Inspectors and machine setters need to hold a dial or lever indicator against a part on a machine table, surface plate or shaft. They move it many times a shift, often with one hand on the indicator. Stands with a clamp at every joint drift while the next clamp is tightened. We need a magnetic indicator stand: a switchable magnetic base, a jointed arm that one hand control locks throughout, and a fine adjustment at the indicator. It must work without cable or battery, among chips and coolant splashes.

The arm and base join by the trade's M8 x 1.25 thread, so that either can be replaced. The maker is a precision tool firm with turning, milling, grinding, presswork, welding and assembly. Its regular suppliers offer forgings, castings, mouldings, extrusions, sheet metal, gears, springs, heat treatment, coatings and catalogue parts.

| Subject | Target or limit |
|---|---|
| Volume | 4,000 a year |
| Indicator fittings | 8 mm stem (ISO 463) and 6.35 mm dovetail |
| Load at the stem | 4 N, arm stretched out level |
| Stem height above the table | 430 mm or more |
| Locking effort | at most 3 turns and 3 N m |
| Fine adjustment at the stem | 2.5 mm or more, at most 1 mm a turn |
| Magnetic pull on thick flat steel | 980 N (the trade's 100 kgf class) |
| Seating | flat steel, and shafts of 30 to 100 mm |
| Base with its switch, without arm | within 60 wide, 100 deep, 65 high |
| Mass | at most 2.5 kg |
| Temperature | 10 to 35 °C; drift up to 5 K while locked |

The designer's answer:

**1. What the stretched arm asks of its joints**

I choose links of 170 and 162 mm, with the stem 74 mm beyond the upper ball. Stretched out level, the stem is 406 mm from the shoulder ball. The indicator gives 4 N x 0.406 m = 1.6 N m, and the arm's weight adds an estimated 1.4, so the shoulder must hold 3.0 N m. The elbow must hold about 1.4 N m, and so must the lower link's swivel when the elbow is bent 90 degrees.

**2. One control for every joint: oil, not rods**

A ball of 16 mm, gripped on two faces at a friction of 0.1, needs 3.0 / (2 x 0.1 x 0.008) = 1,900 N.

- *Rods and a wedge.* A 6 mm steel rod, 130 mm long, has a stiffness of 210,000 x 28.3 / 130 = 45,700 N/mm. If the two ball joints differ by 0.05 mm in play, their loads differ by 2,300 N, more than the shoulder needs. This lock would need a balancing piece at a moving elbow.
- *Oil.* It gives both balls the same pressure whatever their play. The price is 13 O-rings, careful filling and sensitivity to temperature. I accept that.

**3. Pressure, pistons and knob**

I set 20 MPa as the working pressure. A 14 mm piston then gives 20 x 154 mm² = 3,080 N. The ball holds 2 x 0.1 x 3,080 x 0.008 = 4.9 N m, without counting the wedging of its seats.

The knob's M12 x 1 screw drives a 10 mm plunger with 20 x 78.5 = 1,570 N. At a thread friction of 0.15 that takes about 1.8 N m. The thread locks itself, so no valve is needed. A strong hand can reach 40 MPa, so the gauge reads to 40 and the pressure parts must bear it; for the caps this is still open.

**4. A socket that folds flat**

Each cap has a 10 mm slot across its nose, so the stud folds 90 degrees to either side. A cap screwed to its cylinder would stop with the slot in a chance direction. Mine turns on a spigot, held by a 1.2 mm square wire lying half in each piece. Piston thrust clamps the wire and locks the swivel: 0.1 x 3,080 x 0.009 = 2.8 N m. The thrust closes through cap, wire and cylinder; besides bending, the tube's thread carries just the oil's push on its end seal, 20 x 56.7 mm² = 1,130 N.

**5. An elbow that passes oil and clamps itself**

Two hubs sit side by side on a hollow spindle. Ring grooves between O-rings carry oil into each hub at any angle. The spindle steps from 14 to 20 mm inside the front hub. Oil on this step gives 20 x 160 mm² = 3,200 N and squeezes a fibre washer between the hubs. At its mean radius of 12.5 mm and a friction of 0.1 it holds 4.0 N m.

**6. Light links with little oil**

The tubes are aluminium, 16 and 14 mm across. Steel would add about 230 g and 0.36 N m at the shoulder. Their oil ways are only 3 mm, because oil volume costs knob travel and drift.

The arm holds about 3.6 ml. It expands by 3,600 x 0.0007 = 2.5 mm³/K, which shifts a locked arm by an estimated 0.3 to 0.5 MPa/K. The knob displaces 78.5 mm³ a turn. I expect 2 turns to reach 20 MPa and leave 2 turns spare at each end, some 60 K. An 8 mm adjuster at the spindle's rear adds 200 mm³ for lost oil.

**7. The base: pull against mass**

With no supply, the magnet is permanent: a ferrite rotor, 32 x 68 mm, between two steel poles. A 95 degree turn switches it, ending 5 degrees past alignment so that its own torque holds it on.

A block of 60 x 85 x 65 mm would use the allowed room, but at this construction's mean 6.6 g/cm³ it weighs 2.2 kg. With 0.7 kg of arm that breaks the mass limit. I choose 50 x 75 x 55 mm. Its feet have 900 mm² of flat area, so 980 N needs about 1.65 T in them, which is near saturation. Pull is therefore the tight target.

A 150 degree groove, 36 mm wide, seats shafts. Zinc cast between the poles keeps them magnetically apart, closes the bore at the rear and carries the M8 thread.

**8. Zeroing without backlash**

The jaw pivots in a fork on the carrier. A 0.5 mm pitch screw presses its tail 16.5 mm from the pivot, while the stem lies 24.5 mm away on the other side. One turn moves the stem 0.74 mm. Two springs keep the tail on the screw.

One pinch screw closes both stem hole and dovetail. The jaw bends at two legs, 1.8 mm at their thinnest. Pinching the empty jaw until its 0.6 mm slit shuts strains them hard, hence 42CrMo4; whether they then spring back fully is to be tested; if not, the slit must be narrower.

**9. Making 4,000 a year**

- Poles: S235 flat bar, milled; feet ground and block painted after casting.
- Separator: zinc, die-cast in place with a drafted core, then drilled and tapped.
- Switch, front plate, knob: ABS mouldings with draft and cored thick sections. Label: die-cut PET.
- Caps, cylinders, upper stud: 42CrMo4 at about 30 HRC, turned and blackened. Lower stud: stainless 420.
- Pistons and plunger: C45, hardened to 50 HRC and ground.
- Tubes: 6061 extruded with the oil way, then faced, threaded and anodised. Hubs: 6061, turned, with ports cut crosswise.
- Spindle and knob screw: C45. Cap nut, adjuster and thumb screws: free-cutting steel. Screw bush: brass. All turned.
- Carrier (C45) and jaw: milled, reamed and blackened. Return springs: coiled.
- Bought: rotor, gauge, O-rings, PTFE backup rings, swivel wires, friction washer, dowels, plate screws and M8 washer.

O-ring cord is 1.5 mm in 1.2 mm glands, a 20% squeeze. Every sliding gap has a backup ring.

**10. Order of assembly**

1. Cast the separator between the poles; grind and paint.
2. Fit rotor, stop pin, switch with front plate, screws, then the label over them.
3. Seal the spindle; add front hub, friction washer and rear hub, leaving 0.2 mm of end play. Fit plunger, knob screw, bush and knob.
4. Add gauge, tubes and cylinders with their seals.
5. Fit pistons. Pass the studs through the caps, seat the caps and drive in the wires.
6. Fill under vacuum from the rear, close with the adjuster and lock with the cap nut.
7. Assemble the head and screw it onto the upper stud, then screw the arm into the base over its washer, both with thread lock.

**11. Check against the brief**

| Target | Verdict |
|---|---|
| 4,000 a year | processes suit it; not costed |
| Stem and dovetail | 8.03 mm hole and 6.5 mm slot, both closed by the jaw; grip to be tested |
| 4 N, arm level | sums give 4.9 against 3.0 N m at the shoulder, 2.8 against 1.4 at a swivel, 4.0 against 1.4 at the elbow; friction is assumed, to be tested |
| Stem height 430 mm | met: 488 mm |
| 3 turns, 3 N m | about 2 turns and 1.8 N m by estimate; to be tested with filled arms |
| Fine adjustment | met: 3.2 mm, 0.74 mm a turn |
| Pull 980 N | probably missed: estimate 660 to 1,025 N, depending on leakage and air gaps; to be tested |
| Flats and 30 to 100 mm shafts | met for seating: shafts touch 3.9 to 12.9 mm from the middle, on flanks from 2.5 to 18 mm; pull on shafts to be tested |
| Base size | met: 50 x 86.5 x 55 mm with switch |
| Mass 2.5 kg | met: about 2.1 kg |
| M8 x 1.25 | met, in the zinc and on the lower stud; another arm's thread may enter 8.8 mm at most, and the thread lock must be a grade that a wrench undoes |
| 10 to 35 °C, 5 K drift | the knob's spare travel covers the range; 5 K of cooling leaves about 17.5 MPa and 4.3 N m at the shoulder; to be tested |
| Chips and coolant | to be tested; the feet are bare and blackened steel needs an oily wipe |
| Many moves a shift | not shown: wear of seals, screw and friction faces, and fatigue of the caps, are to be worked out and tested |

On thick flat steel even 660 N is ample against tipping, which takes 3.0 / 0.024 = 125 N. Across a 30 mm shaft it takes 3.0 / 0.0039 = 770 N, but at a friction of 0.15 the base already slips round the shaft if the pull is below about 1,300 N. The pull there must be worked out; if it is less, which is likely, the buyer must be asked about a shorter reach across thin shafts. A stronger rotor with wider feet is the remedy for the pull class; the model that follows has neither, which holds up its release as long as the pull stays under 980 N. Still to be worked out are the magnet's grade and the feet's width, whether the pole walls, 8.85 mm at their thinnest beside the rotor, can still short-circuit it when off, and whether the ABS switch can turn it, all within the 0.4 kg that the mass limit leaves.

Other trade-offs remain. Air in the oil costs knob turns. After a large temperature change the user must read the gauge and reset the knob. At 40 MPa the caps come close to yield. That stays open: before release their stress at the slot must be worked out, and their walls thickened or the knob's inward travel cut. Switched off, the stand tips with its arm stretched out, so its instructions must say to fold the arm first.

design.py (build123d, millimetres) builds the pieces and their assembly, and ends with product, the parts list, where each made piece names the folder of its shop programs. Its other words: bodies: what moves as one, the first standing still; joins: how the copies of a body hold; joints: a tree, each at 0 in the pose drawn; after: joints that move first; holds_by: the pair that keeps a setting, or hand, or load; flexible: thin and springy; stops: copies that meet at the end of a range; followers: pushed along until they touch; springs: their two ends; order: each copy with the way it comes from, and how far; show: about six seconds of the product at work; stands: false if it is held, hung or bolted down; mounted: what a wall, door or bench holds; comes_out: pulls right out; carries: the load of its use; yearly: how many are made in a year; spec: the ratings, loads, sizes and flows of such a product; turn: leaves its place by turning. Part 1 of 2:

FILE: design.py
"""Magnetic indicator stand: one knob locks both ball joints and the elbow through oil."""
from math import pi, radians, sin, sqrt, tan

from build123d import *


SWIVEL, LEAN, ELBOW_OPEN = 60, 52.5, 87
CAP_SPIN, WRIST_FOLD, HEAD_ROLL = -35, 39, -21
STUD_TURN = -45

# Magnet base
BASE_W, BASE_D, BASE_H, BASE_EDGE = 50, 75, 55, 1
VEE_W, VEE_ANGLE, VEE_TOP = 36, 150, 5
ROTOR_Z = 30
ROTOR_D, ROTOR_L, ROTOR_BORE, ROTOR_SET = 32, 68, 32.3, 4.5
STRIP, LID, CORE_DRAFT, BOSS, BOSS_H, BOSS_R, ARM_THREAD = 5, 2, 0.7, 14, 8, 3, 8
PEG_D, PEG_L, PEG_CORE, PEG_END, PEG_Y, PEG_Z = 5, 4, 4.2, 5.5, 25, (9.5, 50.5)  # the zinc keys into M5 holes
PIN_D, PIN_TIGHT, PIN_FREE = 2.5, 2.48, 2.53  # dowels and their reamed holes
STOP_SET, STOP_R, STOP_L = 2.5, 13, 12
PLATE_W, PLATE_T, PLATE_R, PLATE_HOLE = 48, 3, 2, 29.5
LABEL_W, LABEL_T, LABEL_R, LABEL_HOLE = 43.6, 0.25, 1, 30.5
SCREW_AT, SCREW_L, SCREW_HEAD = 17, 10, 6.7  # two screws on a diagonal, under the label
DISC_D, DISC_TOP, THROW = 29, 4, 95
GRIP_W, GRIP_TAIL, GRIP_TIP, GRIP_TOP, POINTER_ROOT = 10, 10.2, 19.3, 11.5, 13.9
RIB_W, RIB_L, RIB_END, EAR_FLATS = 3, 24, 8, 30.8
WALL, DRAFT = 2.4, 1

# Oil: 20 MPa locks the arm; a strong hand reaches 40, the end of the gauge's scale
WORKING_MPA, HIGHEST_MPA = 20, 40
CORD, GLAND, GLAND_W, BACKUP, PLAY = 1.5, 1.2, 3, 1, 0.04  # NBR O-rings squeezed 20%, with a PTFE backup ring at every gap
OIL_D, FACE_SEAL, GAUGE_SEAL = 3, 8.5, 7
RELIEF, UNDERCUT = 1.5, 0.3  # groove in which an inside thread ends

# Links, measured from the ball's centre toward the elbow
LOWER_LINK, LOWER_D, LOWER_SLEEVE = 170, 16, 43
UPPER_LINK, UPPER_D, UPPER_SLEEVE = 162, 14, 36
BALL_D, BALL_TOP, BALL_FILLET, MOUTH_D, SLOT_W, SLOT_END = 16, 7.5, 1.5, 11.5, 10, 4.4
CAP_D, CAP_NOSE, CAP_ROUND, SEAM, SEAM_GAP, SEAM_D, SLEEVE_END_D = 25.5, 7, 5, 13, 0.2, 23.5, 20
SPIGOT_D, SPIGOT, SOCKET = 18, 6.5, 12
WIRE, WIRE_Z, WIRE_ARC, WIRE_TAIL, WIRE_GROOVE, WIRE_HOLE = 1.2, 9.7, 330, 6, 1.3, 1.8  # square wire on which a cap swivels
CAP_GROOVE, SPIGOT_GROOVE = (WIRE_Z + side * (WIRE_GROOVE - WIRE) / 2 for side in (-1, 1))
PISTON_D, PISTON_RIM, PISTON_END, PISTON_SEAL, BORE_END = 14, 5, 17, 14, 17.5
CUP_RELIEF, CUP_RELIEF_L = 11, 1.5
STUD_H, STUD_NECK, STUD_COLLAR, STUD_D, STUD_AF, WASHER_T = 25, 8.5, 16, 11, 9, 1.6
STUD_THREAD = 8.5  # M8 base thread; it ends short of the magnet even without the washer
TOP_H, TOP_NECK, TOP_COLLAR, TOP_D, TOP_AF, TOP_THREAD = 19, 6, 13.5, 10, 8, 8  # M6 into the carrier

# Elbow, measured from the lower tube's axis toward the knob
HUB_D, FRONT_END, REAR_TUBE, REAR_END, COLLAR_D, COLLAR_END = 33, 10.5, -21, -39, 26, 28
FRICTION_D, FRICTION_BORE, FRICTION_T, HUB_GAP = 30, 20, 1, 0.3
JOURNAL_D, STEP_D, STEP, PORT_FLOOR, PORT_EDGE, GAUGE_THREAD = 14, 20, 10, 8.5, 0.3, 10
RING_D, RING_W, LEAD_IN = 15, 2.8, 1.2
SPINDLE_FRONT, SPINDLE_REAR, REAR_THREAD, FLOAT = 28.5, -46.5, -31, 0.2  # M14 x 1 into the rear hub
STEP_SEAL, HUB_SEALS = 13.5, ((-6, -1), (-15, 1), (-26.5, -1))  # each with the side that is dry
WAY_D, CROSS_D, CROSS_HOLES, OIL_GROOVE, WAIST_D = 3.5, 2.5, (-1.5, -19.5), 13, 13.5
BORE_CONE, TAP_LEAD = 1.5, 3  # 18 degree lead-in of the plungers' bores; what a tap leaves unfinished
PLUNGER_D, PLUNGER_L, PLUNGER_TOP, PLUNGER_SEAL, PLUNGER_FLOOR, PLUNGER_MOUTH, CROWN = 10, 9, 12.5, 6.5, 1, 15, 0.3
ADJUSTER_D, ADJUSTER_SCREW, ADJUSTER_FLOOR, ADJUSTER_MOUTH, KEY_AF = 8, 10, -22, -33, 5  # M10 x 1
ADJUSTER_IN, ADJUSTER_OUT, ADJUSTER_SEAL, ADJUSTER_END = 4, 0.5, -29, -47.5
REAR_TAP = ADJUSTER_MOUTH - RELIEF
ADJUSTER_TIP, ADJUSTER_THREAD = ADJUSTER_FLOOR - ADJUSTER_IN, REAR_TAP - TAP_LEAD - ADJUSTER_IN
NUT_D, NUT_AF, NUT_LIP, NUT_END, NUT_CHAMFER, NUT_HOLE, NUT_FLATS = 20, 18, ADJUSTER_END - ADJUSTER_OUT, -49.5, 2, 7, 6
SCREW_D, PUSHER_D, FLANGE_D, FLANGE_T, KNURL_D, KNOB_SEAT = 12, 8, 14.5, 1.5, 10, 9.9  # M12 x 1
KNOB_IN, KNOB_OUT = 2, 4  # travel of the knob from 20 MPa; the pressure is gone after 2, which leaves 2 spare at each end
FLANGE = PLUNGER_MOUTH + KNOB_IN
BUSH_THREAD, BUSH_FOOT, BUSH_END = 16, FLANGE + FLANGE_T + KNOB_OUT, 31.5  # M16 x 1
FRONT_TAP = BUSH_FOOT - TAP_LEAD
KNOB_D, LOBES, SCALLOP_R, SCALLOP, KNOB_PHASE = 49, 8, 10, 2.8, 6
BOSS_D, KNOB_FOOT, KNOB_BACK, KNOB_FACE = 17, 34, 34.5, 44
GAUGE_ANGLE, GAUGE_AF, GAUGE_FOOT, GAUGE_TOP = 75, 20, 17, 26
DIAL_D, DIAL_Z, DIAL_SWEEP = 17.5, 23.4, 180

# Head, measured from the upper ball's centre toward the tip
HEAD_L, HEAD_W, HEAD_H, HEAD_EDGE, JAW_FOOT = 82, 15, 13, 0.5, -5.5
NECK_D, SHOULDER, LAP, FORK, LAP_GAP = 12, 26, 45, 54, 0.6
PIVOT_X, PIVOT_Z, PIVOT_L, NOD = 49.5, -3, 14, (-3.6, 4)
FORK_W, FORK_END, FORK_MOUTH = 7, 30.2, 1.2
TONGUE_W, TONGUE_END, TONGUE_TOP, TONGUE_ROOT = 6.94, 30.7, -1.3, 1.6
SPRING_D, SPRING_WIRE, SPRING_FREE, SPRING_POCKET, SPRING_X, SPRING_Y, SPRING_Z = 4, 0.7, 18.5, 4.4, (38.5, 52.5), (-2.7, 2.7), 3.5
STEM_D, STEM_MOUTH, STEM_X = 8.03, 9, 74  # 8 mm indicator stem, ISO 463
SLIT, RELIEF_X, RELIEF_L, RELIEF_W = 0.6, 59, 11.4, 6
DOVETAIL_W, DOVETAIL_H, DOVETAIL_ANGLE = 6.5, 1.8, 60  # dovetails of lever indicators, 6.35 to 6.5
THUMB_D, THUMB_THREAD = 18, 5
FINE_X, FINE_PITCH, FINE_TRAVEL, FINE_COLLAR, FINE_HEAD = 33, 0.5, 1, 4.2, 4.5
FINE_L = HEAD_H / 2 - TONGUE_TOP + FINE_TRAVEL  # its shoulder ends the travel
PINCH_X, PINCH_Z, PINCH_L, PINCH_PITCH, PINCH_COLLAR, PINCH_HEAD = 66.5, 0.5, 15, 0.8, 2.5, 6.5

UP = (Align.CENTER, Align.CENTER, Align.MIN)
DOWN = (Align.CENTER, Align.CENTER, Align.MAX)


def profile(*points):
    """Half section of a round piece, from (diameter, z) corners."""
    with BuildSketch(Plane.XZ) as sketch:
        Polygon(*[(d / 2, z) for d, z in points], align=None)
    return sketch.sketch


def groove(z, outer, root, width=GLAND_W):
    revolve(profile((root, z - width / 2), (outer + 1, z - width / 2), (outer + 1, z + width / 2), (root, z + width / 2)), mode=Mode.SUBTRACT)


def undercut(d, floor, toward=1):
    """Corners of the groove at the floor of a threaded hole, from the floor to the thread."""
    return (d + UNDERCUT, floor), (d + UNDERCUT, floor + toward * RELIEF), (d, floor + toward * RELIEF)


def flats(across, z0, z1):
    with Locations((0, 0, z0)), GridLocations(across + 4, 0, 2, 1):
        Box(4, 2 * across, z1 - z0, align=UP, mode=Mode.SUBTRACT)


def point(d):
    """Length of a twist drill's point."""
    return d / 2 / tan(radians(59))


def drilled(plane, d, depth, thread=None, thread_depth=0):
    """Hole into a face, with the drill's point, and its thread at the major diameter."""
    mouth = [(thread, 0), (thread, -thread_depth), (d, -thread_depth)] if thread else [(d, 0)]
    revolve(plane * profile((0, 0), *mouth, (d, -depth), (0, -depth - point(d))), Axis(plane.origin, plane.z_dir), mode=Mode.SUBTRACT)


def upright(piece):
    """The faces of the last feature that lie along z."""
    return [f for f in piece.faces(Select.LAST) if abs(f.normal_at().Z) < 1e-4]


def rims(piece, d, z):
    """The circular edge of that diameter at that height."""
    return [e for e in piece.edges().filter_by(GeomType.CIRCLE) if abs(2 * e.radius - d) < 0.01 and abs(e.arc_center.Z - z) < 0.01]


# ---------------------------------------------------------------- base

def arm_boss():
    """The block of zinc that takes the arm's thread, with room for the tap below it."""
    with BuildPart() as boss:
        with Locations((0, 0, BASE_H)):
            Box(BOSS, BOSS, BOSS_H, align=DOWN)
            fillet(boss.edges().filter_by(Axis.X).group_by(Axis.Z)[0], BOSS_R)
            Cylinder(ARM_THREAD / 2, BASE_H - ROTOR_Z, align=DOWN)
        with Locations(Plane.XZ * Pos(0, ROTOR_Z)):
            Cylinder(ROTOR_BORE / 2, BASE_D, mode=Mode.SUBTRACT)
    return boss.part


def make_pole(side):
    vee_h = (VEE_W - STRIP) / 2 / tan(radians(VEE_ANGLE / 2))
    with BuildPart() as pole:
        with BuildSketch(Plane.XZ):
            Polygon((STRIP / 2, vee_h), (VEE_W / 2, 0), (BASE_W / 2, 0), (BASE_W / 2, BASE_H), (STRIP / 2, BASE_H), align=None)
            with Locations((0, ROTOR_Z)):
                Circle(ROTOR_BORE / 2, mode=Mode.SUBTRACT)
        extrude(amount=BASE_D / 2, both=True)
        fillet(pole.faces().sort_by(Axis.X)[-1].edges(), BASE_EDGE)
        add(arm_boss(), mode=Mode.SUBTRACT)
        for y in (-PEG_Y, PEG_Y):
            for z in PEG_Z:
                drilled(Plane((STRIP / 2, y, z), z_dir=(-1, 0, 0)), PEG_CORE, PEG_END, PEG_D, PEG_L)
        drilled(Plane((SCREW_AT, -side * BASE_D / 2, ROTOR_Z + side * SCREW_AT), z_dir=(0, -side, 0)), 2.5, 11, 3, 9)
    return pole.part


def make_right_pole():
    return make_pole(1)


def make_left_pole():
    return make_pole(-1)


def make_separator(machined=True):
    """Two strips, the rear lid and the boss for the arm, cast between the poles."""
    lid = Plane.XZ.offset(LID - BASE_D / 2)
    with BuildPart() as separator:
        with Locations((0, 0, VEE_TOP)):
            Box(STRIP, BASE_D, BASE_H - VEE_TOP, align=UP)
        with BuildSketch(lid), Locations((0, ROTOR_Z)):
            Circle(ROTOR_BORE / 2)
        extrude(amount=-LID)
        add(arm_boss())
        with BuildPart(mode=Mode.SUBTRACT):  # the core is drafted between the poles
            with BuildSketch(lid), Locations((0, ROTOR_Z)):
                Circle(ROTOR_BORE / 2)
            extrude(amount=BASE_D, taper=-CORE_DRAFT)
            Box(STRIP, 2 * BASE_D, BASE_H, align=UP, mode=Mode.INTERSECT)
        for side in (-1, 1):
            for y in (-PEG_Y, PEG_Y):
                for z in PEG_Z:
                    peg = Plane((side * STRIP / 2, y, z), z_dir=(side, 0, 0))
                    revolve(peg * profile((0, 0), (PEG_D, 0), (PEG_D, PEG_L), (PEG_CORE, PEG_L), (PEG_CORE, PEG_END), (0, PEG_END + point(PEG_CORE))), Axis(peg.origin, peg.z_dir))
        if machined:
            with Locations((0, 0, BASE_H)):
                Hole(ARM_THREAD / 2, BASE_H - ROTOR_Z)  # M8 for the arm
            with Locations((0, STOP_SET - BASE_D / 2, 0)):
                Hole(PIN_TIGHT / 2, ROTOR_Z)
    return separator.part


def make_magnet_rotor():
    """Ferrite, magnetised along its slots; it goes in either way round."""
    with BuildPart() as rotor:
        Cylinder(ROTOR_D / 2, ROTOR_L, align=DOWN)
        chamfer(rotor.edges().filter_by(GeomType.CIRCLE), 0.5)
        with Locations((0, 0, 0), (0, 0, -ROTOR_L)):
            Box(ROTOR_D + 2, RIB_W + 0.3, 2 * (RIB_END - ROTOR_SET + 0.5), mode=Mode.SUBTRACT)
    return rotor.part


def switch_grip():
    foot = Plane.XY.offset(DISC_TOP)
    with BuildPart() as grip:
        with BuildSketch(foot) as outline:
            with BuildLine():
                side = ThreePointArc((-GRIP_TAIL, GRIP_W / 2 - 0.6), (0, GRIP_W / 2), (GRIP_TIP, GRIP_W / 4))
                Polyline(side @ 0, (-GRIP_TAIL, 0), (GRIP_TIP, 0), side @ 1)
            make_face()
            mirror(about=Plane.XZ)
            fillet([v for v in outline.vertices() if abs(v.Y) > 1], 1.5)
        extrude(amount=GRIP_TOP - DISC_TOP)
        draft(upright(grip), foot, DRAFT)
        fillet(grip.edges().group_by(Axis.Z)[-1], 0.8)
    return grip.part


def make_switch():
    """z = 0 is the front of the base. Two ears lie behind the plate and meet the stop pin."""
    hub_r, back, depth, roof = STOP_R - 0.5, Plane.XY.offset(-0.1), ROTOR_SET - 0.4, DISC_TOP - WALL
    apex, flank = PIN_D / 2 / sin(radians(THROW / 2)), Vector(ROTOR_D, 0)
    with BuildPart() as switch:
        with BuildSketch(back):  # ears
            Circle(ROTOR_D / 2)
            Rectangle(ROTOR_D, EAR_FLATS, mode=Mode.INTERSECT)
            for side in (-1, 1):
                with Locations((-side * apex, 0)):
                    Polygon((0, 0), side * flank.rotate(Axis.Z, -THROW / 2), side * flank.rotate(Axis.Z, THROW / 2), align=None, mode=Mode.SUBTRACT)
            Circle(hub_r)
        extrude(amount=-depth)
        draft(upright(switch), back, -DRAFT)
        with BuildSketch(back):
            Circle(DISC_D / 2)
        extrude(amount=DISC_TOP - back.origin.Z, taper=DRAFT)
        with BuildSketch(Plane.XZ):  # flat under the pointer, drafted the other way
            Polygon((POINTER_ROOT - 0.1, back.origin.Z), (GRIP_TIP, back.origin.Z), (GRIP_TIP, DISC_TOP), (POINTER_ROOT, DISC_TOP), align=None)
        extrude(amount=GRIP_W, both=True, mode=Mode.SUBTRACT)
        add(switch_grip())
        with BuildSketch(Plane.XY.offset(-ROTOR_SET)):  # cored from behind
            Circle(hub_r - WALL)
        extrude(amount=ROTOR_SET + roof, taper=DRAFT, mode=Mode.SUBTRACT)
        with BuildSketch(Plane.XY.offset(-ROTOR_SET)):
            SlotOverall(DISC_D - 2 * WALL + 1, GRIP_W, rotation=90)
        extrude(amount=ROTOR_SET + roof, taper=DRAFT, mode=Mode.SUBTRACT)
        with BuildSketch(Plane.XY.offset(roof)):
            SlotOverall(2 * (GRIP_TAIL - WALL), GRIP_W - 2 * WALL)
        extrude(amount=GRIP_TOP - DISC_TOP, taper=DRAFT, mode=Mode.SUBTRACT)
        with BuildSketch(Plane.XY.offset(-ROTOR_SET)), Locations((hub_r - 4.5, 0)):  # the wall between the pointer's two cores keeps chips from the magnet
            SlotOverall(6, WALL + 0.6)
        extrude(amount=ROTOR_SET + GRIP_TOP - WALL - 0.2, taper=DRAFT, mode=Mode.SUBTRACT)
        with BuildSketch(Plane.XY.offset(DISC_TOP)), Locations((GRIP_TIP - 3.4, 0)):
            Circle(WALL / 2 + 0.2)
        extrude(amount=GRIP_TOP - DISC_TOP - WALL - 0.2, taper=DRAFT, mode=Mode.SUBTRACT)
        with BuildSketch(Plane.XY.offset(roof)), PolarLocations(RIB_L / 2 - 3.5, 2, -THROW / 2):  # lugs that drive the rotor
            Rectangle(7, RIB_W + 0.3)
        extrude(amount=-(roof + RIB_END), taper=DRAFT)
    return switch.part


def make_front_plate():
    recess = PLATE_T - LABEL_T
    with BuildPart() as plate:
        with BuildSketch():
            RectangleRounded(PLATE_W, PLATE_W, PLATE_R)
        extrude(amount=PLATE_T, taper=DRAFT)
        fillet(plate.edges().group_by(Axis.Z)[-1], 0.6)
        with BuildSketch(Plane.XY.offset(recess)):
            RectangleRounded(LABEL_W + 0.4, LABEL_W + 0.4, 1.2)
        extrude(amount=LABEL_T, mode=Mode.SUBTRACT)
        Hole(PLATE_HOLE / 2)
        with Locations((SCREW_AT, SCREW_AT, recess), (-SCREW_AT, -SCREW_AT, recess)):
            CounterSinkHole(1.7, SCREW_HEAD / 2 + 0.05, counter_sink_angle=90)
    return plate.part


def make_label():
    with BuildPart() as label:
        with BuildSketch():
            RectangleRounded(LABEL_W, LABEL_W, LABEL_R)
            Circle(LABEL_HOLE / 2, mode=Mode.SUBTRACT)
        extrude(amount=LABEL_T)
    return label.part


# ---------------------------------------------------------------- links

def make_stud(height, neck, collar, collar_d, across_flats, thread, length, pitch):
    """The ball's centre is the origin."""
    end, root = -height - length, thread - 1.3 * pitch
    with BuildPart() as stud:
        Sphere(BALL_D / 2)
        split(bisect_by=Plane.XY.offset(BALL_TOP), keep=Keep.BOTTOM)
        revolve(profile((0, 0), (neck, 0), (neck, -collar), (collar_d, -collar - (collar_d - neck) / 2), (collar_d, -height), (root, -height),
                        (root, -height - 1.5), (thread, -height - 1.5), (thread, end + 0.8), (thread - 1.6, end), (0, end)))
        fillet(rims(stud, neck, -sqrt(BALL_D ** 2 - neck ** 2) / 2), BALL_FILLET)
        flats(across_flats, -height, -collar)
    return stud.part


def make_lower_stud():
    return make_stud(STUD_H, STUD_NECK, STUD_COLLAR, STUD_D, STUD_AF, ARM_THREAD, STUD_THREAD, 1.25)


def make_upper_stud():
    return make_stud(TOP_H, TOP_NECK, TOP_COLLAR, TOP_D, TOP_AF, 6, TOP_THREAD, 1)


def make_socket_cap():
    """Socket of a ball joint. The slot lets the stud fold over, and swivels to the side where it is wanted."""
    rim, floor = SEAM - SEAM_GAP, SEAM - SPIGOT - 0.5
    with BuildPart() as cap:
        revolve(profile((MOUTH_D, -CAP_NOSE), (CAP_D, -CAP_NOSE), (SEAM_D, rim), (SPIGOT_D, rim), (SPIGOT_D, floor), (BALL_D + 0.2, floor),
                        (BALL_D + 0.2, -1), (BALL_D - 1.4, -3), (MOUTH_D, -3)))  # clear of the ball's equator, where it would wedge
        Sphere(BALL_D / 2, mode=Mode.SUBTRACT)
        fillet(rims(cap, CAP_D, -CAP_NOSE), CAP_ROUND)
        chamfer(rims(cap, SEAM_D, rim) + rims(cap, SPIGOT_D, rim), 0.3)
        groove(CAP_GROOVE, SPIGOT_D + WIRE_GROOVE - 1, SPIGOT_D - 1, WIRE_GROOVE)
        drilled(Plane((CAP_D / 2, SPIGOT_D / 2, CAP_GROOVE), z_dir=(1, 0, 0)), WIRE_HOLE, CAP_D / 2)  # the wire goes in here
        with BuildSketch(Plane.YZ):
            SlotCenterPoint((0, -CAP_NOSE), (0, SLOT_END - SLOT_W / 2), SLOT_W)
        extrude(amount=CAP_D, both=True, mode=Mode.SUBTRACT)
    return cap.part


def make_swivel_wire():
    """Driven in between cap and cylinder, as in a hose's swivel nut; its tail stays in the cap's hole. The piston's thrust clamps it."""
    with BuildPart() as wire:
        with BuildSketch(Plane.YZ), Locations((SPIGOT_D / 2, WIRE_Z)):
            Rectangle(WIRE, WIRE)
        revolve(revolution_arc=WIRE_ARC)
        with Locations((0, SPIGOT_D / 2, WIRE_Z)):
            Box(WIRE_TAIL, WIRE, WIRE, align=(Align.MIN, Align.CENTER, Align.CENTER))
    return wire.part


def make_cylinder(end, tube_d):
    """Tapered rear of a sleeve: a spigot for the cap, the piston's bore, and a socket with a seal floor for the tube."""
    mouth, floor, d = SEAM - SPIGOT, end - SOCKET, SPIGOT_D - PLAY
    with BuildPart() as cylinder:
        revolve(profile((PISTON_D + 0.8, mouth), (PISTON_D, mouth + LEAD_IN), (PISTON_D, BORE_END), (OIL_D, BORE_END), (OIL_D, floor), *undercut(tube_d, floor),
                        (tube_d, end), (SLEEVE_END_D, end), (SEAM_D, SEAM), (d, SEAM), (d, mouth)))
        chamfer(rims(cylinder, d, mouth) + rims(cylinder, SEAM_D, SEAM), 0.3)
        fillet(rims(cylinder, SLEEVE_END_D, end), 1)
        groove(SPIGOT_GROOVE, d, SPIGOT_D - WIRE_GROOVE, WIRE_GROOVE)
    return cylinder.part


def make_lower_cylinder():
    return make_cylinder(LOWER_SLEEVE, LOWER_D)


def make_upper_cylinder():
    return make_cylinder(UPPER_SLEEVE, UPPER_D)


def make_piston():
    """The steep rim of its cup presses the ball into the cap."""
    d, rim = PISTON_D - PLAY, PISTON_RIM
    with BuildPart() as piston:
        revolve(profile((0, rim), (d, rim), (d, PISTON_END), (0, PISTON_END)))
        chamfer(rims(piston, d, PISTON_END) + rims(piston, d, rim), 0.3)
        Sphere(BALL_D / 2, mode=Mode.SUBTRACT)
        drilled(Plane((0, 0, rim), z_dir=(0, 0, -1)), CUP_RELIEF, CUP_RELIEF_L)
        groove(PISTON_SEAL, d, PISTON_D - 2 * GLAND)
    return piston.part

def make_tube(link, sleeve, d):
    """Extruded to order with its narrow oil way. Each threaded end seats on a floor, with an O-ring in its recess."""
    a, b = sleeve - SOCKET, link - PORT_FLOOR
    with BuildPart() as tube:
        revolve(profile((FACE_SEAL, a), (d, a), (d, b), (FACE_SEAL, b), (FACE_SEAL, b - GLAND), (OIL_D, b - GLAND), (OIL_D, a + GLAND), (FACE_SEAL, a + GLAND)))
        chamfer(rims(tube, d, a) + rims(tube, d, b), 0.7)
    return tube.part


def make_lower_tube():
    return make_tube(LOWER_LINK, LOWER_SLEEVE, LOWER_D)


def make_upper_tube():
    return make_tube(UPPER_LINK, UPPER_SLEEVE, UPPER_D)


# ---------------------------------------------------------------- elbow

def port(z, angle, d):
    """Threaded port with an undercut, a flat seal floor, and its oil way to the bore."""
    plane = Plane((0, 0, z), z_dir=Vector(1, 0).rotate(Axis.Z, angle))
    revolve(plane * profile((0, 0), (OIL_D, 0), (OIL_D, PORT_FLOOR), *undercut(d, PORT_FLOOR), (d, HUB_D / 2 - PORT_EDGE), (d + 2 * PORT_EDGE, HUB_D / 2), (0, HUB_D / 2)),
            Axis(plane.origin, plane.z_dir), mode=Mode.SUBTRACT)


def oil_ring(z):
    """Ring groove under a hub's ports; its ramps lead the seals past them unharmed."""
    revolve(profile((JOURNAL_D, z - RING_W / 2 - LEAD_IN), (RING_D, z - RING_W / 2), (RING_D, z + RING_W / 2), (JOURNAL_D, z + RING_W / 2 + LEAD_IN)), mode=Mode.SUBTRACT)


def make_front_hub():
    """Oil on the step in its bore pushes it against the friction washer."""
    seat = FRICTION_T - HUB_GAP - FRONT_END
    with BuildPart() as hub:
        revolve(profile((JOURNAL_D, seat), (FRICTION_D + 0.4, seat), (FRICTION_D + 0.4, -FRONT_END), (HUB_D, -FRONT_END), (HUB_D, FRONT_END), (COLLAR_D, FRONT_END),
                        (COLLAR_D, COLLAR_END), (STEP_D + 0.8, COLLAR_END), (STEP_D, COLLAR_END - LEAD_IN), (STEP_D, STEP), (JOURNAL_D + 0.8, STEP), (JOURNAL_D, STEP - LEAD_IN)))
        chamfer(rims(hub, HUB_D, FRONT_END) + rims(hub, COLLAR_D, COLLAR_END), 1)
        chamfer(rims(hub, HUB_D, -FRONT_END) + rims(hub, JOURNAL_D, seat), 0.3)
        oil_ring(0)
        port(0, 0, LOWER_D)
        port(0, -GAUGE_ANGLE, GAUGE_THREAD)
    return hub.part


def make_rear_hub():
    """The spindle is screwed into it until the front hub has 0.2 of end play."""
    face = -FRONT_END - HUB_GAP
    with BuildPart() as hub:
        revolve(profile((JOURNAL_D, face - LEAD_IN), (JOURNAL_D + 0.8, face), (HUB_D, face), (HUB_D, REAR_END), (JOURNAL_D, REAR_END)))
        chamfer(rims(hub, HUB_D, REAR_END), 1)
        chamfer(rims(hub, HUB_D, face), 0.3)
        oil_ring(REAR_TUBE)
        port(REAR_TUBE, 0, UPPER_D)
    return hub.part


def make_spindle():
    """Hollow: a plunger's bore at each end, and between their floors cross holes to a groove under each hub."""
    d, big, step = JOURNAL_D - PLAY, STEP_D - PLAY, STEP + FLOAT
    with BuildPart() as spindle:
        revolve(profile((0, SPINDLE_REAR), (d, SPINDLE_REAR), (d, step), (big, step), (big, SPINDLE_FRONT), (0, SPINDLE_FRONT)))
        chamfer(rims(spindle, big, step) + rims(spindle, big, SPINDLE_FRONT), 0.5)
        chamfer(rims(spindle, d, SPINDLE_REAR), 0.7)
        revolve(profile((0, SPINDLE_FRONT), (BUSH_THREAD, SPINDLE_FRONT), (BUSH_THREAD, FRONT_TAP), (BUSH_THREAD - 1, FRONT_TAP), (BUSH_THREAD - 1, PLUNGER_MOUTH),
                        (PLUNGER_D + 1, PLUNGER_MOUTH), (PLUNGER_D, PLUNGER_MOUTH - BORE_CONE), (PLUNGER_D, PLUNGER_FLOOR), (WAY_D, PLUNGER_FLOOR),
                        (WAY_D, ADJUSTER_FLOOR), (ADJUSTER_D, ADJUSTER_FLOOR), (ADJUSTER_D, ADJUSTER_MOUTH + BORE_CONE), (ADJUSTER_SCREW - 1, ADJUSTER_MOUTH),
                        (ADJUSTER_SCREW - 1, REAR_TAP), (ADJUSTER_SCREW, REAR_TAP), (ADJUSTER_SCREW, SPINDLE_REAR), (0, SPINDLE_REAR)), mode=Mode.SUBTRACT)
        for z, _ in HUB_SEALS:
            groove(z, d, JOURNAL_D - 2 * GLAND)
        groove(STEP_SEAL, big, STEP_D - 2 * GLAND)
        groove(step / 2, d, WAIST_D, step)  # leads the oil to the step
        for z in CROSS_HOLES:
            groove(z, d, OIL_GROOVE)
        with Locations(*[Plane.YZ * Pos(0, z) for z in CROSS_HOLES]):
            Hole(CROSS_D / 2)
    return spindle.part


def make_friction_washer():
    with BuildPart() as washer:
        Cylinder(FRICTION_D / 2, FRICTION_T, align=UP)
        Hole(FRICTION_BORE / 2)
    return washer.part


def make_cap_nut():
    """Locks the spindle in the rear hub. Its lip keeps the adjuster in, and passes the key."""
    with BuildPart() as nut:
        revolve(profile((JOURNAL_D, REAR_END), (NUT_D, REAR_END), (NUT_D, NUT_END), (NUT_HOLE, NUT_END), (NUT_HOLE, NUT_LIP), *undercut(JOURNAL_D, NUT_LIP)))
        chamfer(rims(nut, NUT_D, NUT_END), NUT_CHAMFER)
        chamfer(rims(nut, NUT_D, REAR_END), 0.3)
        flats(NUT_AF, NUT_END, NUT_END + NUT_FLATS)
    return nut.part


def make_screw_bush():
    """The nut of the knob's screw, which it keeps in."""
    with BuildPart() as bush:
        revolve(profile((SCREW_D, BUSH_FOOT), (BUSH_THREAD, BUSH_FOOT), (BUSH_THREAD, SPINDLE_FRONT), (NUT_D, SPINDLE_FRONT), (NUT_D, BUSH_END), (SCREW_D, BUSH_END)))
        chamfer(rims(bush, BUSH_THREAD, BUSH_FOOT), 0.7)
        chamfer(rims(bush, NUT_D, BUSH_END), 0.3)
        groove(SPINDLE_FRONT - 0.75, BUSH_THREAD, BUSH_THREAD - 1.3, 1.5)
        flats(NUT_AF, SPINDLE_FRONT, BUSH_END)
    return bush.part


def make_plunger():
    """The screw bears on the middle of its crown, so that it doesn't turn with the knob."""
    r, nose = (PLUNGER_D - PLAY) / 2, PLUNGER_TOP - PLUNGER_L
    with BuildPart() as plunger:
        with BuildSketch(Plane.XZ):
            with BuildLine():
                Polyline((0, PLUNGER_TOP), (0, nose), (r - 0.4, nose), (r, nose + 0.4), (r, PLUNGER_TOP - CROWN - 0.4), (r - 0.4, PLUNGER_TOP - CROWN))
                TangentArc((0, PLUNGER_TOP), (r - 0.4, PLUNGER_TOP - CROWN), tangent=(1, 0))
            make_face()
        revolve()
        groove(PLUNGER_SEAL, PLUNGER_D, PLUNGER_D - 2 * GLAND)
    return plunger.part


def make_adjuster():
    """Second plunger, set with a hexagon key, that makes up for lost oil."""
    d = ADJUSTER_D - PLAY
    with BuildPart() as adjuster:
        revolve(profile((0, ADJUSTER_TIP), (d, ADJUSTER_TIP), (d, ADJUSTER_THREAD + 1), (ADJUSTER_SCREW, ADJUSTER_THREAD), (ADJUSTER_SCREW, ADJUSTER_END), (0, ADJUSTER_END)))
        chamfer(rims(adjuster, d, ADJUSTER_TIP) + rims(adjuster, ADJUSTER_SCREW, ADJUSTER_END), 0.7)
        groove(ADJUSTER_SEAL, d, ADJUSTER_D - 2 * GLAND)
        drilled(Plane((0, 0, ADJUSTER_END), z_dir=(0, 0, -1)), KEY_AF, 5)
        with BuildSketch(Plane.XY.offset(ADJUSTER_END)):
            RegularPolygon(KEY_AF / 2 + 0.03, 6, major_radius=False)
        extrude(amount=3.5, mode=Mode.SUBTRACT)
    return adjuster.part


def make_knob_screw():
    """Its tip is hardened, its flange ends the travel on the spindle and on the bush, and its end is knurled for the knob."""
    top, end = FLANGE + FLANGE_T, KNOB_FACE - 3
    with BuildPart() as screw:
        revolve(profile((0, PLUNGER_TOP), (PUSHER_D, PLUNGER_TOP), (PUSHER_D, FLANGE), (FLANGE_D, FLANGE), (FLANGE_D, top), (SCREW_D, top),
                        (SCREW_D, KNOB_FOOT), (KNURL_D, KNOB_FOOT), (KNURL_D, end), (0, end)))
        chamfer(rims(screw, PUSHER_D, PLUNGER_TOP) + rims(screw, SCREW_D, KNOB_FOOT) + rims(screw, KNURL_D, end), 0.6)
        fillet(rims(screw, PUSHER_D, FLANGE), 0.5)
        groove(top + 0.75, SCREW_D, SCREW_D - 1.4, 1.5)
    return screw.part


def star(inset=0):
    with BuildSketch() as outline:
        Circle(KNOB_D / 2 - inset)
        with PolarLocations(KNOB_D / 2 - SCALLOP + SCALLOP_R, LOBES):
            Circle(SCALLOP_R + inset, mode=Mode.SUBTRACT)
        fillet([v for v in outline.vertices() if Vector(v).length > KNOB_D / 2 - inset - 0.1], 4 - inset)
    return outline.sketch.rotate(Axis.Z, 180 / LOBES)


def make_knob(machined=True):
    back, roof = Plane.XY.offset(KNOB_BACK), KNOB_FACE - 3
    with BuildPart() as knob:
        extrude(back * star(), amount=KNOB_FACE - KNOB_BACK, dir=(0, 0, 1))
        draft(upright(knob), back, DRAFT)
        fillet(knob.edges().group_by(Axis.Z)[-1], 1.5)
        extrude(back * star(WALL), amount=roof - KNOB_BACK, dir=(0, 0, 1), mode=Mode.SUBTRACT)  # cored between ribs
        draft(upright(knob), back, DRAFT)
        with BuildSketch(Plane.XY.offset(roof)):
            Circle(BOSS_D / 2)
        extrude(amount=KNOB_FOOT - roof, taper=DRAFT)
        with BuildSketch(Plane.XY.offset(roof)), PolarLocations(KNOB_D / 4 + 2.5, LOBES):
            Rectangle(KNOB_D / 4 + 3.5, 1.6)
        extrude(amount=KNOB_BACK + 1 - roof, taper=DRAFT)
        fillet([e for f in knob.faces().filter_by(Plane.XY) if abs(f.center().Z - roof) < 0.01 for e in f.edges()], 0.5)
        with BuildSketch(Plane.XY.offset(roof)):  # seat for the screw's knurl: cored small, then bored
            Circle(KNOB_SEAT / 2 - (0 if machined else 0.4))
        extrude(amount=KNOB_FOOT - roof, taper=0 if machined else -DRAFT, mode=Mode.SUBTRACT)
    return knob.part


def make_gauge():
    """z is measured from the elbow's axis. Its pressure tube is inside."""
    with BuildPart() as gauge:
        with BuildSketch(Plane.XY.offset(GAUGE_FOOT)):
            RegularPolygon(GAUGE_AF / 2, 8, major_radius=False, rotation=22.5)
        extrude(amount=GAUGE_TOP - GAUGE_FOOT)
        chamfer(gauge.edges().group_by(Axis.Z)[-1], 0.6)
        revolve(profile((GAUGE_SEAL, PORT_FLOOR), (GAUGE_THREAD - 1.2, PORT_FLOOR), (GAUGE_THREAD, PORT_FLOOR + 0.6), (GAUGE_THREAD, GAUGE_FOOT),
                        (2, GAUGE_FOOT), (2, PORT_FLOOR + GLAND), (GAUGE_SEAL, PORT_FLOOR + GLAND)))
        with Locations((0, 0, GAUGE_TOP)):
            CounterBoreHole(DIAL_D / 2 - 0.5, DIAL_D / 2, 0.8, GAUGE_TOP - DIAL_Z + 1.5)
    return gauge.part


def make_gauge_dial():
    with BuildPart() as dial:
        with Locations((0, 0, DIAL_Z)):
            Cylinder(DIAL_D / 2 - 0.5, 1.5, align=DOWN)
        Hole(0.53)
        with BuildSketch(Plane.XY.offset(DIAL_Z)), PolarLocations(6.7, 9, -DIAL_SWEEP / 2, DIAL_SWEEP, endpoint=True):
            Rectangle(2, 0.4)
        extrude(amount=-0.2, mode=Mode.SUBTRACT)
    return dial.part


def make_gauge_pointer():
    with BuildPart() as pointer:
        with BuildSketch(Plane.XY.offset(DIAL_Z + 0.2)):
            Polygon((-2.5, -0.6), (7, -0.2), (7, 0.2), (-2.5, 0.6), align=None)
            Circle(1.4)
        extrude(amount=0.5)
        with Locations((0, 0, DIAL_Z - 1.4)):
            Cylinder(0.5, 3.1, align=UP)
    return pointer.part


def make_gauge_window():
    with BuildPart() as window:
        with Locations((0, 0, GAUGE_TOP)):
            Cylinder(DIAL_D / 2, 0.8, align=DOWN)
    return window.part


# ---------------------------------------------------------------- head

def make_carrier():
    with BuildPart() as carrier:
        with BuildSketch(Plane.YZ.offset(SHOULDER)):
            Rectangle(HEAD_W, HEAD_H)
        extrude(amount=FORK - SHOULDER)
        chamfer(carrier.edges().filter_by(Axis.X), HEAD_EDGE)
        revolve(Plane.YZ * profile((0, TOP_H), (NECK_D - 1, TOP_H), (NECK_D, TOP_H + 0.5), (NECK_D, SHOULDER), (0, SHOULDER)), Axis.X)
        revolve(Plane.YZ * profile((NECK_D, SHOULDER), (NECK_D + 10, SHOULDER), (NECK_D + 10, SHOULDER + 5)), Axis.X, mode=Mode.SUBTRACT)
        with Locations((LAP, 0, 0)):
            Box(FORK, HEAD_W, HEAD_H, align=(Align.MIN, Align.CENTER, Align.MIN), mode=Mode.SUBTRACT)
        with BuildSketch():  # fork for the jaw's tongue
            SlotCenterPoint((FORK, 0), (FORK_END + FORK_W / 2, 0), FORK_W)
            with Locations((FORK, 0)):
                RegularPolygon(FORK_W / 2 + FORK_MOUTH, 4)
        extrude(amount=-HEAD_H, mode=Mode.SUBTRACT)
        with Locations(Plane.XZ * Pos(PIVOT_X, PIVOT_Z)):
            Hole(PIN_TIGHT / 2)
        with Locations((FINE_X, 0, HEAD_H / 2)):
            Hole(THUMB_THREAD / 2, HEAD_H / 2)
        for y in SPRING_Y:
            drilled(Plane((LAP, y, SPRING_Z), z_dir=(1, 0, 0)), SPRING_POCKET, LAP - SPRING_X[0])
        with Locations(Plane((TOP_H, 0, 0), z_dir=(-1, 0, 0))):  # M6 with a flat floor
            CounterBoreHole(2.5, 3, TOP_THREAD + 0.9, TOP_THREAD + 2.4)
    return carrier.part


def make_jaw():
    flank = DOVETAIL_H / tan(radians(DOVETAIL_ANGLE))
    with BuildPart() as jaw:
        with BuildSketch(Plane.XZ):
            Polygon((FORK + LAP_GAP, JAW_FOOT), (HEAD_L, JAW_FOOT), (HEAD_L, HEAD_H / 2), (LAP + LAP_GAP, HEAD_H / 2), (LAP + LAP_GAP, LAP_GAP),
                    (FORK + LAP_GAP, LAP_GAP), align=None)
        extrude(amount=HEAD_W / 2, both=True)
        chamfer(jaw.edges().filter_by(Axis.X).group_by(Axis.Z)[0] + jaw.edges().filter_by(Axis.X).group_by(Axis.Z)[-1], HEAD_EDGE)
        with BuildSketch(Plane.XY.offset(JAW_FOOT)):  # tongue
            SlotCenterPoint(((TONGUE_END + FORK) / 2, 0), (TONGUE_END + TONGUE_W / 2, 0), TONGUE_W)
        extrude(amount=TONGUE_TOP - JAW_FOOT)
        with Locations((LAP + LAP_GAP, 0, JAW_FOOT)):
            Box(FORK - LAP, TONGUE_W, LAP_GAP - JAW_FOOT, align=(Align.MIN, Align.CENTER, Align.MIN))
        fillet([e for e in jaw.edges().filter_by(Axis.Z) if abs(e.center().X - FORK - LAP_GAP) + abs(abs(e.center().Y) - TONGUE_W / 2) < 0.01], TONGUE_ROOT)
        with BuildSketch():
            with Locations((STEM_X, 0)):
                Circle(STEM_D / 2)
            with Locations((RELIEF_X, 0)):
                SlotOverall(RELIEF_L, RELIEF_W, rotation=90)
                Rectangle(HEAD_L, SLIT, align=(Align.MIN, Align.CENTER))
            Polygon((HEAD_L - DOVETAIL_H, DOVETAIL_W / 2), (HEAD_L - DOVETAIL_H, -DOVETAIL_W / 2), (HEAD_L, flank - DOVETAIL_W / 2), (HEAD_L, DOVETAIL_W / 2 - flank), align=None)
        extrude(amount=HEAD_H, both=True, mode=Mode.SUBTRACT)
        for z, outward in ((HEAD_H / 2, 1), (JAW_FOOT, -1)):
            with Locations(Plane((STEM_X, 0, z), z_dir=(0, 0, outward))):
                CounterSinkHole(STEM_D / 4, STEM_MOUTH / 2, counter_sink_angle=60)
        with Locations(Plane.XZ * Pos(PIVOT_X, PIVOT_Z)):
            Hole(PIN_FREE / 2)
        with Locations(Plane.XZ * Pos(PINCH_X, PINCH_Z)):
            Hole(THUMB_THREAD / 2)
            Cylinder(2.75, HEAD_W, align=UP, mode=Mode.SUBTRACT)
        for y in SPRING_Y:
            drilled(Plane((LAP, y, SPRING_Z), z_dir=(-1, 0, 0)), SPRING_POCKET, SPRING_X[1] - LAP)
    return jaw.part


def make_thumb_screw(length, collar_d, collar, head, tip_d):
    """z = 0 is the shoulder; the rim of the head is knurled."""
    top = collar + head
    with BuildPart() as screw:
        with BuildSketch(Plane.XZ):
            with BuildLine():
                Polyline((0, top + 1), (0, -length), (tip_d / 2, -length), (THUMB_THREAD / 2, (THUMB_THREAD - tip_d) / 2 - length), (THUMB_THREAD / 2, 0),
                         (collar_d / 2, 0), (collar_d / 2, collar), (THUMB_D / 2 - 0.5, collar), (THUMB_D / 2, collar + 0.5), (THUMB_D / 2, top - 0.5), (THUMB_D / 2 - 0.5, top))
                TangentArc((0, top + 1), (THUMB_D / 2 - 0.5, top), tangent=(1, 0))
            make_face()
        revolve()
        groove(-0.75, THUMB_THREAD, THUMB_THREAD - 1.1, 1.5)
    return screw.part


def make_fine_screw():
    return make_thumb_screw(FINE_L, 8, FINE_COLLAR, FINE_HEAD, 2)


def make_pinch_screw():
    return make_thumb_screw(PINCH_L, 11, PINCH_COLLAR, PINCH_HEAD, 3.8)


def make_return_spring():
    with BuildPart() as spring:
        Cylinder(SPRING_D / 2, SPRING_X[1] - SPRING_X[0], align=UP)
        Hole(SPRING_D / 2 - SPRING_WIRE)
    return spring.part


# ---------------------------------------------------------------- standard parts

def make_o_ring(outer):
    with BuildPart() as ring:
        Torus((outer - CORD) / 2, CORD / 2)
    return ring.part


def make_backup_ring(bore):
    with BuildPart() as ring:
        Cylinder((bore - PLAY) / 2, BACKUP)
        Hole(bore / 2 - GLAND)
        with Locations((bore / 2, 0, 0)):  # scarf cut
            Box(4 * GLAND, 4 * BACKUP, 0.1, rotation=(30, 0, 0), mode=Mode.SUBTRACT)
    return ring.part


def make_dowel(length):
    with BuildPart() as dowel:
        Cylinder(PIN_D / 2, length, align=UP)
        chamfer(dowel.edges().filter_by(GeomType.CIRCLE), 0.25)
    return dowel.part


def make_washer():
    with BuildPart() as washer:
        Cylinder(8, WASHER_T, align=UP)
        Hole(4.2)
    return washer.part


def make_plate_screw():
    with BuildPart() as screw:
        revolve(profile((0, 0), (SCREW_HEAD, 0), (3, -1.86), (3, 0.3 - SCREW_L), (2.4, -SCREW_L), (0, -SCREW_L)))
        with BuildSketch():
            RegularPolygon(1, 6, major_radius=False)
        extrude(amount=-1.3, mode=Mode.SUBTRACT)
    return screw.part


# ---------------------------------------------------------------- places

FRONT = Pos(0, -BASE_D / 2, ROTOR_Z) * Rot(90, 0, 0)
SWITCH = FRONT * Rot(0, 0, 90 - THROW / 2)
BALL = Pos(0, 0, BASE_H + WASHER_T + STUD_H)
LOWER = BALL * Rot(0, 0, SWIVEL) * Rot(0, LEAN, 0)
FRONT_HUB = LOWER * Pos(0, 0, LOWER_LINK) * Rot(90, 0, 0) * Rot(0, 0, -90)
GAUGE = FRONT_HUB * Rot(0, 0, -GAUGE_ANGLE) * Rot(0, 90, 0) * Rot(0, 0, -90)
KNOB = FRONT_HUB * Rot(0, 0, KNOB_PHASE)
REAR_HUB = FRONT_HUB * Rot(0, 0, -ELBOW_OPEN)
UPPER = REAR_HUB * Pos(UPPER_LINK, 0, REAR_TUBE) * Rot(0, -90, 0) * Rot(0, 0, CAP_SPIN)
WRIST = UPPER * Rot(0, WRIST_FOLD, 0) * Rot(0, 0, HEAD_ROLL)
HEAD = WRIST * Rot(0, 90, 0)
PINCH = HEAD * Pos(PINCH_X, -HEAD_W / 2, PINCH_Z) * Rot(90, 0, 0)
CAPS = (LOWER, UPPER * Rot(0, 0, 180))
LINKS = ((LOWER, LOWER_LINK, LOWER_SLEEVE), (UPPER, UPPER_LINK, UPPER_SLEEVE))
RING_AT, BACKUP_AT = -BACKUP / 2, (GLAND_W - BACKUP) / 2  # from the middle of their groove toward its dry side

if __name__ == "__main__":
    cap, wire, piston, plate_screw, spring = make_socket_cap(), make_swivel_wire(), make_piston(), make_plate_screw(), make_return_spring()
    tube_seal, piston_seal, hub_seal = make_o_ring(FACE_SEAL), make_o_ring(PISTON_D + 0.5), make_o_ring(JOURNAL_D + 0.5)
    piston_backup, hub_backup = make_backup_ring(PISTON_D), make_backup_ring(JOURNAL_D)
    assembly = Compound(children=[
        Location() * make_right_pole(),  # Right pole-1
        Rot(0, 0, 180) * make_left_pole(),  # Left pole-1

        Location() * make_separator(),  # Separator-1
        Pos(0, STOP_SET - BASE_D / 2, ROTOR_Z - STOP_R - STOP_L) * make_dowel(STOP_L),  # Stop pin-1
        SWITCH * Pos(0, 0, -ROTOR_SET) * Rot(0, 0, -THROW / 2) * make_magnet_rotor(),  # Magnet rotor-1
        SWITCH * make_switch(),  # Switch-1
        FRONT * make_front_plate(),  # Front plate-1
        *[FRONT * Pos(s * SCREW_AT, s * SCREW_AT, PLATE_T - LABEL_T - 0.05) * plate_screw for s in (1, -1)],  # Plate screw
        FRONT * Pos(0, 0, PLATE_T - LABEL_T) * make_label(),  # Label-1
        Pos(0, 0, BASE_H) * make_washer(),  # Washer-1
        BALL * Rot(0, 0, STUD_TURN) * make_lower_stud(),  # Lower stud-1
        *[place * cap for place in CAPS],  # Socket cap
        *[place * wire for place in CAPS],  # Swivel wire
        *[place * piston for place in (LOWER, UPPER)],  # Piston
        *[place * Pos(0, 0, PISTON_SEAL - RING_AT) * piston_seal for place in (LOWER, UPPER)],  # Piston seal
        *[place * Pos(0, 0, PISTON_SEAL - BACKUP_AT) * piston_backup for place in (LOWER, UPPER)],  # Piston backup ring
        LOWER * make_lower_cylinder(),  # Lower cylinder-1
        UPPER * make_upper_cylinder(),  # Upper cylinder-1
        LOWER * make_lower_tube(),  # Lower tube-1
        UPPER * make_upper_tube(),  # Upper tube-1
        *[place * Pos(0, 0, z) * tube_seal for place, link, sleeve in LINKS for z in (sleeve - SOCKET + GLAND / 2, link - PORT_FLOOR - GLAND / 2)],  # Tube seal
        FRONT_HUB * make_front_hub(),  # Front hub-1
        GAUGE * Pos(0, 0, PORT_FLOOR + GLAND / 2) * make_o_ring(GAUGE_SEAL),  # Gauge seal-1
        GAUGE * make_gauge(),  # Gauge-1
        GAUGE * make_gauge_dial(),  # Gauge dial-1
        GAUGE * make_gauge_pointer(),  # Gauge pointer-1
        GAUGE * make_gauge_window(),  # Gauge window-1
        REAR_HUB * make_rear_hub(),  # Rear hub-1
        REAR_HUB * make_spindle(),  # Spindle-1
        *[REAR_HUB * Pos(0, 0, z + dry * RING_AT) * hub_seal for z, dry in HUB_SEALS],  # Hub seal
        *[REAR_HUB * Pos(0, 0, z + dry * BACKUP_AT) * hub_backup for z, dry in HUB_SEALS],  # Hub backup ring
        REAR_HUB * Pos(0, 0, STEP_SEAL + RING_AT) * make_o_ring(STEP_D + 0.5),  # Step seal-1
        REAR_HUB * Pos(0, 0, STEP_SEAL + BACKUP_AT) * make_backup_ring(STEP_D),  # Step backup ring-1
        REAR_HUB * Pos(0, 0, -FRONT_END - HUB_GAP) * make_friction_washer(),  # Friction washer-1
        REAR_HUB * make_cap_nut(),  # Cap nut-1
        REAR_HUB * make_plunger(),  # Plunger-1
        REAR_HUB * Pos(0, 0, PLUNGER_SEAL + RING_AT) * make_o_ring(PLUNGER_D + 0.5),  # Plunger seal-1
        REAR_HUB * Pos(0, 0, PLUNGER_SEAL + BACKUP_AT) * make_backup_ring(PLUNGER_D),  # Plunger backup ring-1
        REAR_HUB * make_adjuster(),  # Adjuster-1
        REAR_HUB * Pos(0, 0, ADJUSTER_SEAL - RING_AT) * make_o_ring(ADJUSTER_D + 0.5),  # Adjuster seal-1
        REAR_HUB * Pos(0, 0, ADJUSTER_SEAL - BACKUP_AT) * make_backup_ring(ADJUSTER_D),  # Adjuster backup ring-1
        REAR_HUB * make_screw_bush(),  # Screw bush-1
        KNOB * make_knob_screw(),  # Knob screw-1
        KNOB * make_knob(),  # Knob-1
        WRIST * make_upper_stud(),  # Upper stud-1
        HEAD * make_carrier(),  # Carrier-1
        HEAD * make_jaw(),  # Jaw-1
        HEAD * Pos(PIVOT_X, PIVOT_L / 2, PIVOT_Z) * Rot(90, 0, 0) * make_dowel(PIVOT_L),  # Pivot pin-1
        *[HEAD * Pos(SPRING_X[0], y, SPRING_Z) * Rot(0, 90, 0) * spring for y in SPRING_Y],  # Return spring
        HEAD * Pos(FINE_X, 0, TONGUE_TOP + FINE_L) * make_fine_screw(),  # Fine screw-1
        PINCH * make_pinch_screw(),  # Pinch screw-1
    ])


def at(place, x=0, y=0, z=0):
    return list((place * Pos(x, y, z)).position)


def way(place, x=0, y=0, z=1):
    return list((place * Pos(x, y, z)).position - place.position)


def thread(male, d, pitch, start, end):
    start, end = ([0, 0, p] if not isinstance(p, tuple) else list(p) for p in (start, end))
    return {"male": male, "d": d, "pitch": pitch, "from": start, "to": end}


def made(name, material, finish, *threads, **more):
    return {name: {"folder": name.lower().replace(" ", "_"), "material": material, "finish": finish, **({"threads": list(threads)} if threads else {}), **more}}


def put(names, place=None, direction=(0, 0, 1), travel=30, **more):
    return {"put": names.split(", "), **({"from": way(place, *direction), "travel": travel} if place else {}), **more}


GREEN, ANODISED, BLACK = "#008a62 paint", "#009a68 anodised", "blackened steel"
ALU, FREE_CUTTING, C45, TOUGH = "aluminium 6061-T6", "free-cutting steel 11SMnPb30", "steel C45", "alloy steel 42CrMo4"
GAUGE_UNIT = "miniature pressure gauge 0-40 MPa, M10 x 1 back entry"
BACK, OIL_BAR, RELEASED = (0, 0, -1), 10 * HIGHEST_MPA, {"lock": 360 * KNOB_OUT}
BORES = {"Piston": PISTON_D, "Hub": JOURNAL_D, "Step": STEP_D, "Plunger": PLUNGER_D, "Adjuster": ADJUSTER_D}

product = {
    "name": "Magnetic indicator stand with hydraulic central lock",
    "yearly": 4000,
    "pieces": {
        # The block is ground and painted after the zinc is cast; each piece lists its own share first
        **made("Right pole", "mild steel S235", GREEN),
        **made("Left pole", "mild steel S235", GREEN),
        **made("Separator", "zinc", GREEN, thread(False, ARM_THREAD, 1.25, BASE_H, ROTOR_Z + ROTOR_BORE / 2)),
        **made("Switch", "ABS", "#26282a plastic"),
        **made("Front plate", "ABS", "#e4e5ea plastic"),
        **made("Label", "PET", "#ececf2 plastic", flexible=True),
        **made("Lower stud", "stainless steel 420", "stainless steel", thread(True, ARM_THREAD, 1.25, -STUD_H - 1.5, -STUD_H - STUD_THREAD)),  # bar sold tempered to 800 MPa
        # 42CrMo4 is cut as sold, at about 30 HRC
        **made("Upper stud", TOUGH, BLACK, thread(True, 6, 1, -TOP_H - 1.5, -TOP_H - TOP_THREAD)),
        **made("Socket cap", TOUGH, BLACK),
        **made("Piston", C45, "steel"),
        **made("Lower cylinder", TOUGH, BLACK, thread(False, LOWER_D, 1, LOWER_SLEEVE, LOWER_SLEEVE - SOCKET + RELIEF)),
        **made("Upper cylinder", TOUGH, BLACK, thread(False, UPPER_D, 1, UPPER_SLEEVE, UPPER_SLEEVE - SOCKET + RELIEF)),
        **made("Lower tube", ALU, ANODISED, thread(True, LOWER_D, 1, LOWER_SLEEVE - SOCKET, LOWER_SLEEVE + 1), thread(True, LOWER_D, 1, LOWER_LINK - PORT_FLOOR, LOWER_LINK - HUB_D / 2 - 1)),
        **made("Upper tube", ALU, ANODISED, thread(True, UPPER_D, 1, UPPER_SLEEVE - SOCKET, UPPER_SLEEVE + 1), thread(True, UPPER_D, 1, UPPER_LINK - PORT_FLOOR, UPPER_LINK - HUB_D / 2 - 1)),
        **made("Front hub", ALU, ANODISED, thread(False, LOWER_D, 1, (HUB_D / 2, 0, 0), (PORT_FLOOR + RELIEF, 0, 0)),
               thread(False, GAUGE_THREAD, 1, *[tuple(at(Rot(0, 0, -GAUGE_ANGLE), r)) for r in (HUB_D / 2, PORT_FLOOR + RELIEF)])),
        **made("Rear hub", ALU, ANODISED, thread(False, UPPER_D, 1, (HUB_D / 2, 0, REAR_TUBE), (PORT_FLOOR + RELIEF, 0, REAR_TUBE)), thread(False, JOURNAL_D, 1, REAR_END, REAR_THREAD)),
        **made("Spindle", C45, BLACK, thread(True, JOURNAL_D, 1, SPINDLE_REAR, REAR_THREAD + 1), thread(False, BUSH_THREAD, 1, SPINDLE_FRONT, FRONT_TAP),
               thread(False, ADJUSTER_SCREW, 1, SPINDLE_REAR, REAR_TAP)),
        **made("Cap nut", FREE_CUTTING, BLACK, thread(False, JOURNAL_D, 1, REAR_END, NUT_LIP + RELIEF)),
        **made("Screw bush", "brass C360", "brass", thread(True, BUSH_THREAD, 1, BUSH_FOOT, SPINDLE_FRONT - 1.5), thread(False, SCREW_D, 1, BUSH_END, BUSH_FOOT)),
        **made("Plunger", C45, "steel"),
        **made("Adjuster", FREE_CUTTING, BLACK, thread(True, ADJUSTER_SCREW, 1, ADJUSTER_THREAD, ADJUSTER_END)),
        **made("Knob screw", C45, BLACK, thread(True, SCREW_D, 1, KNOB_FOOT, FLANGE + FLANGE_T + 1.5)),
        **made("Knob", "ABS", "#007d5c plastic"),
        **made("Carrier", C45, BLACK, thread(False, 6, 1, (TOP_H, 0, 0), (TOP_H + TOP_THREAD + 0.9, 0, 0)), thread(False, THUMB_THREAD, FINE_PITCH, (FINE_X, 0, HEAD_H / 2), (FINE_X, 0, 0))),
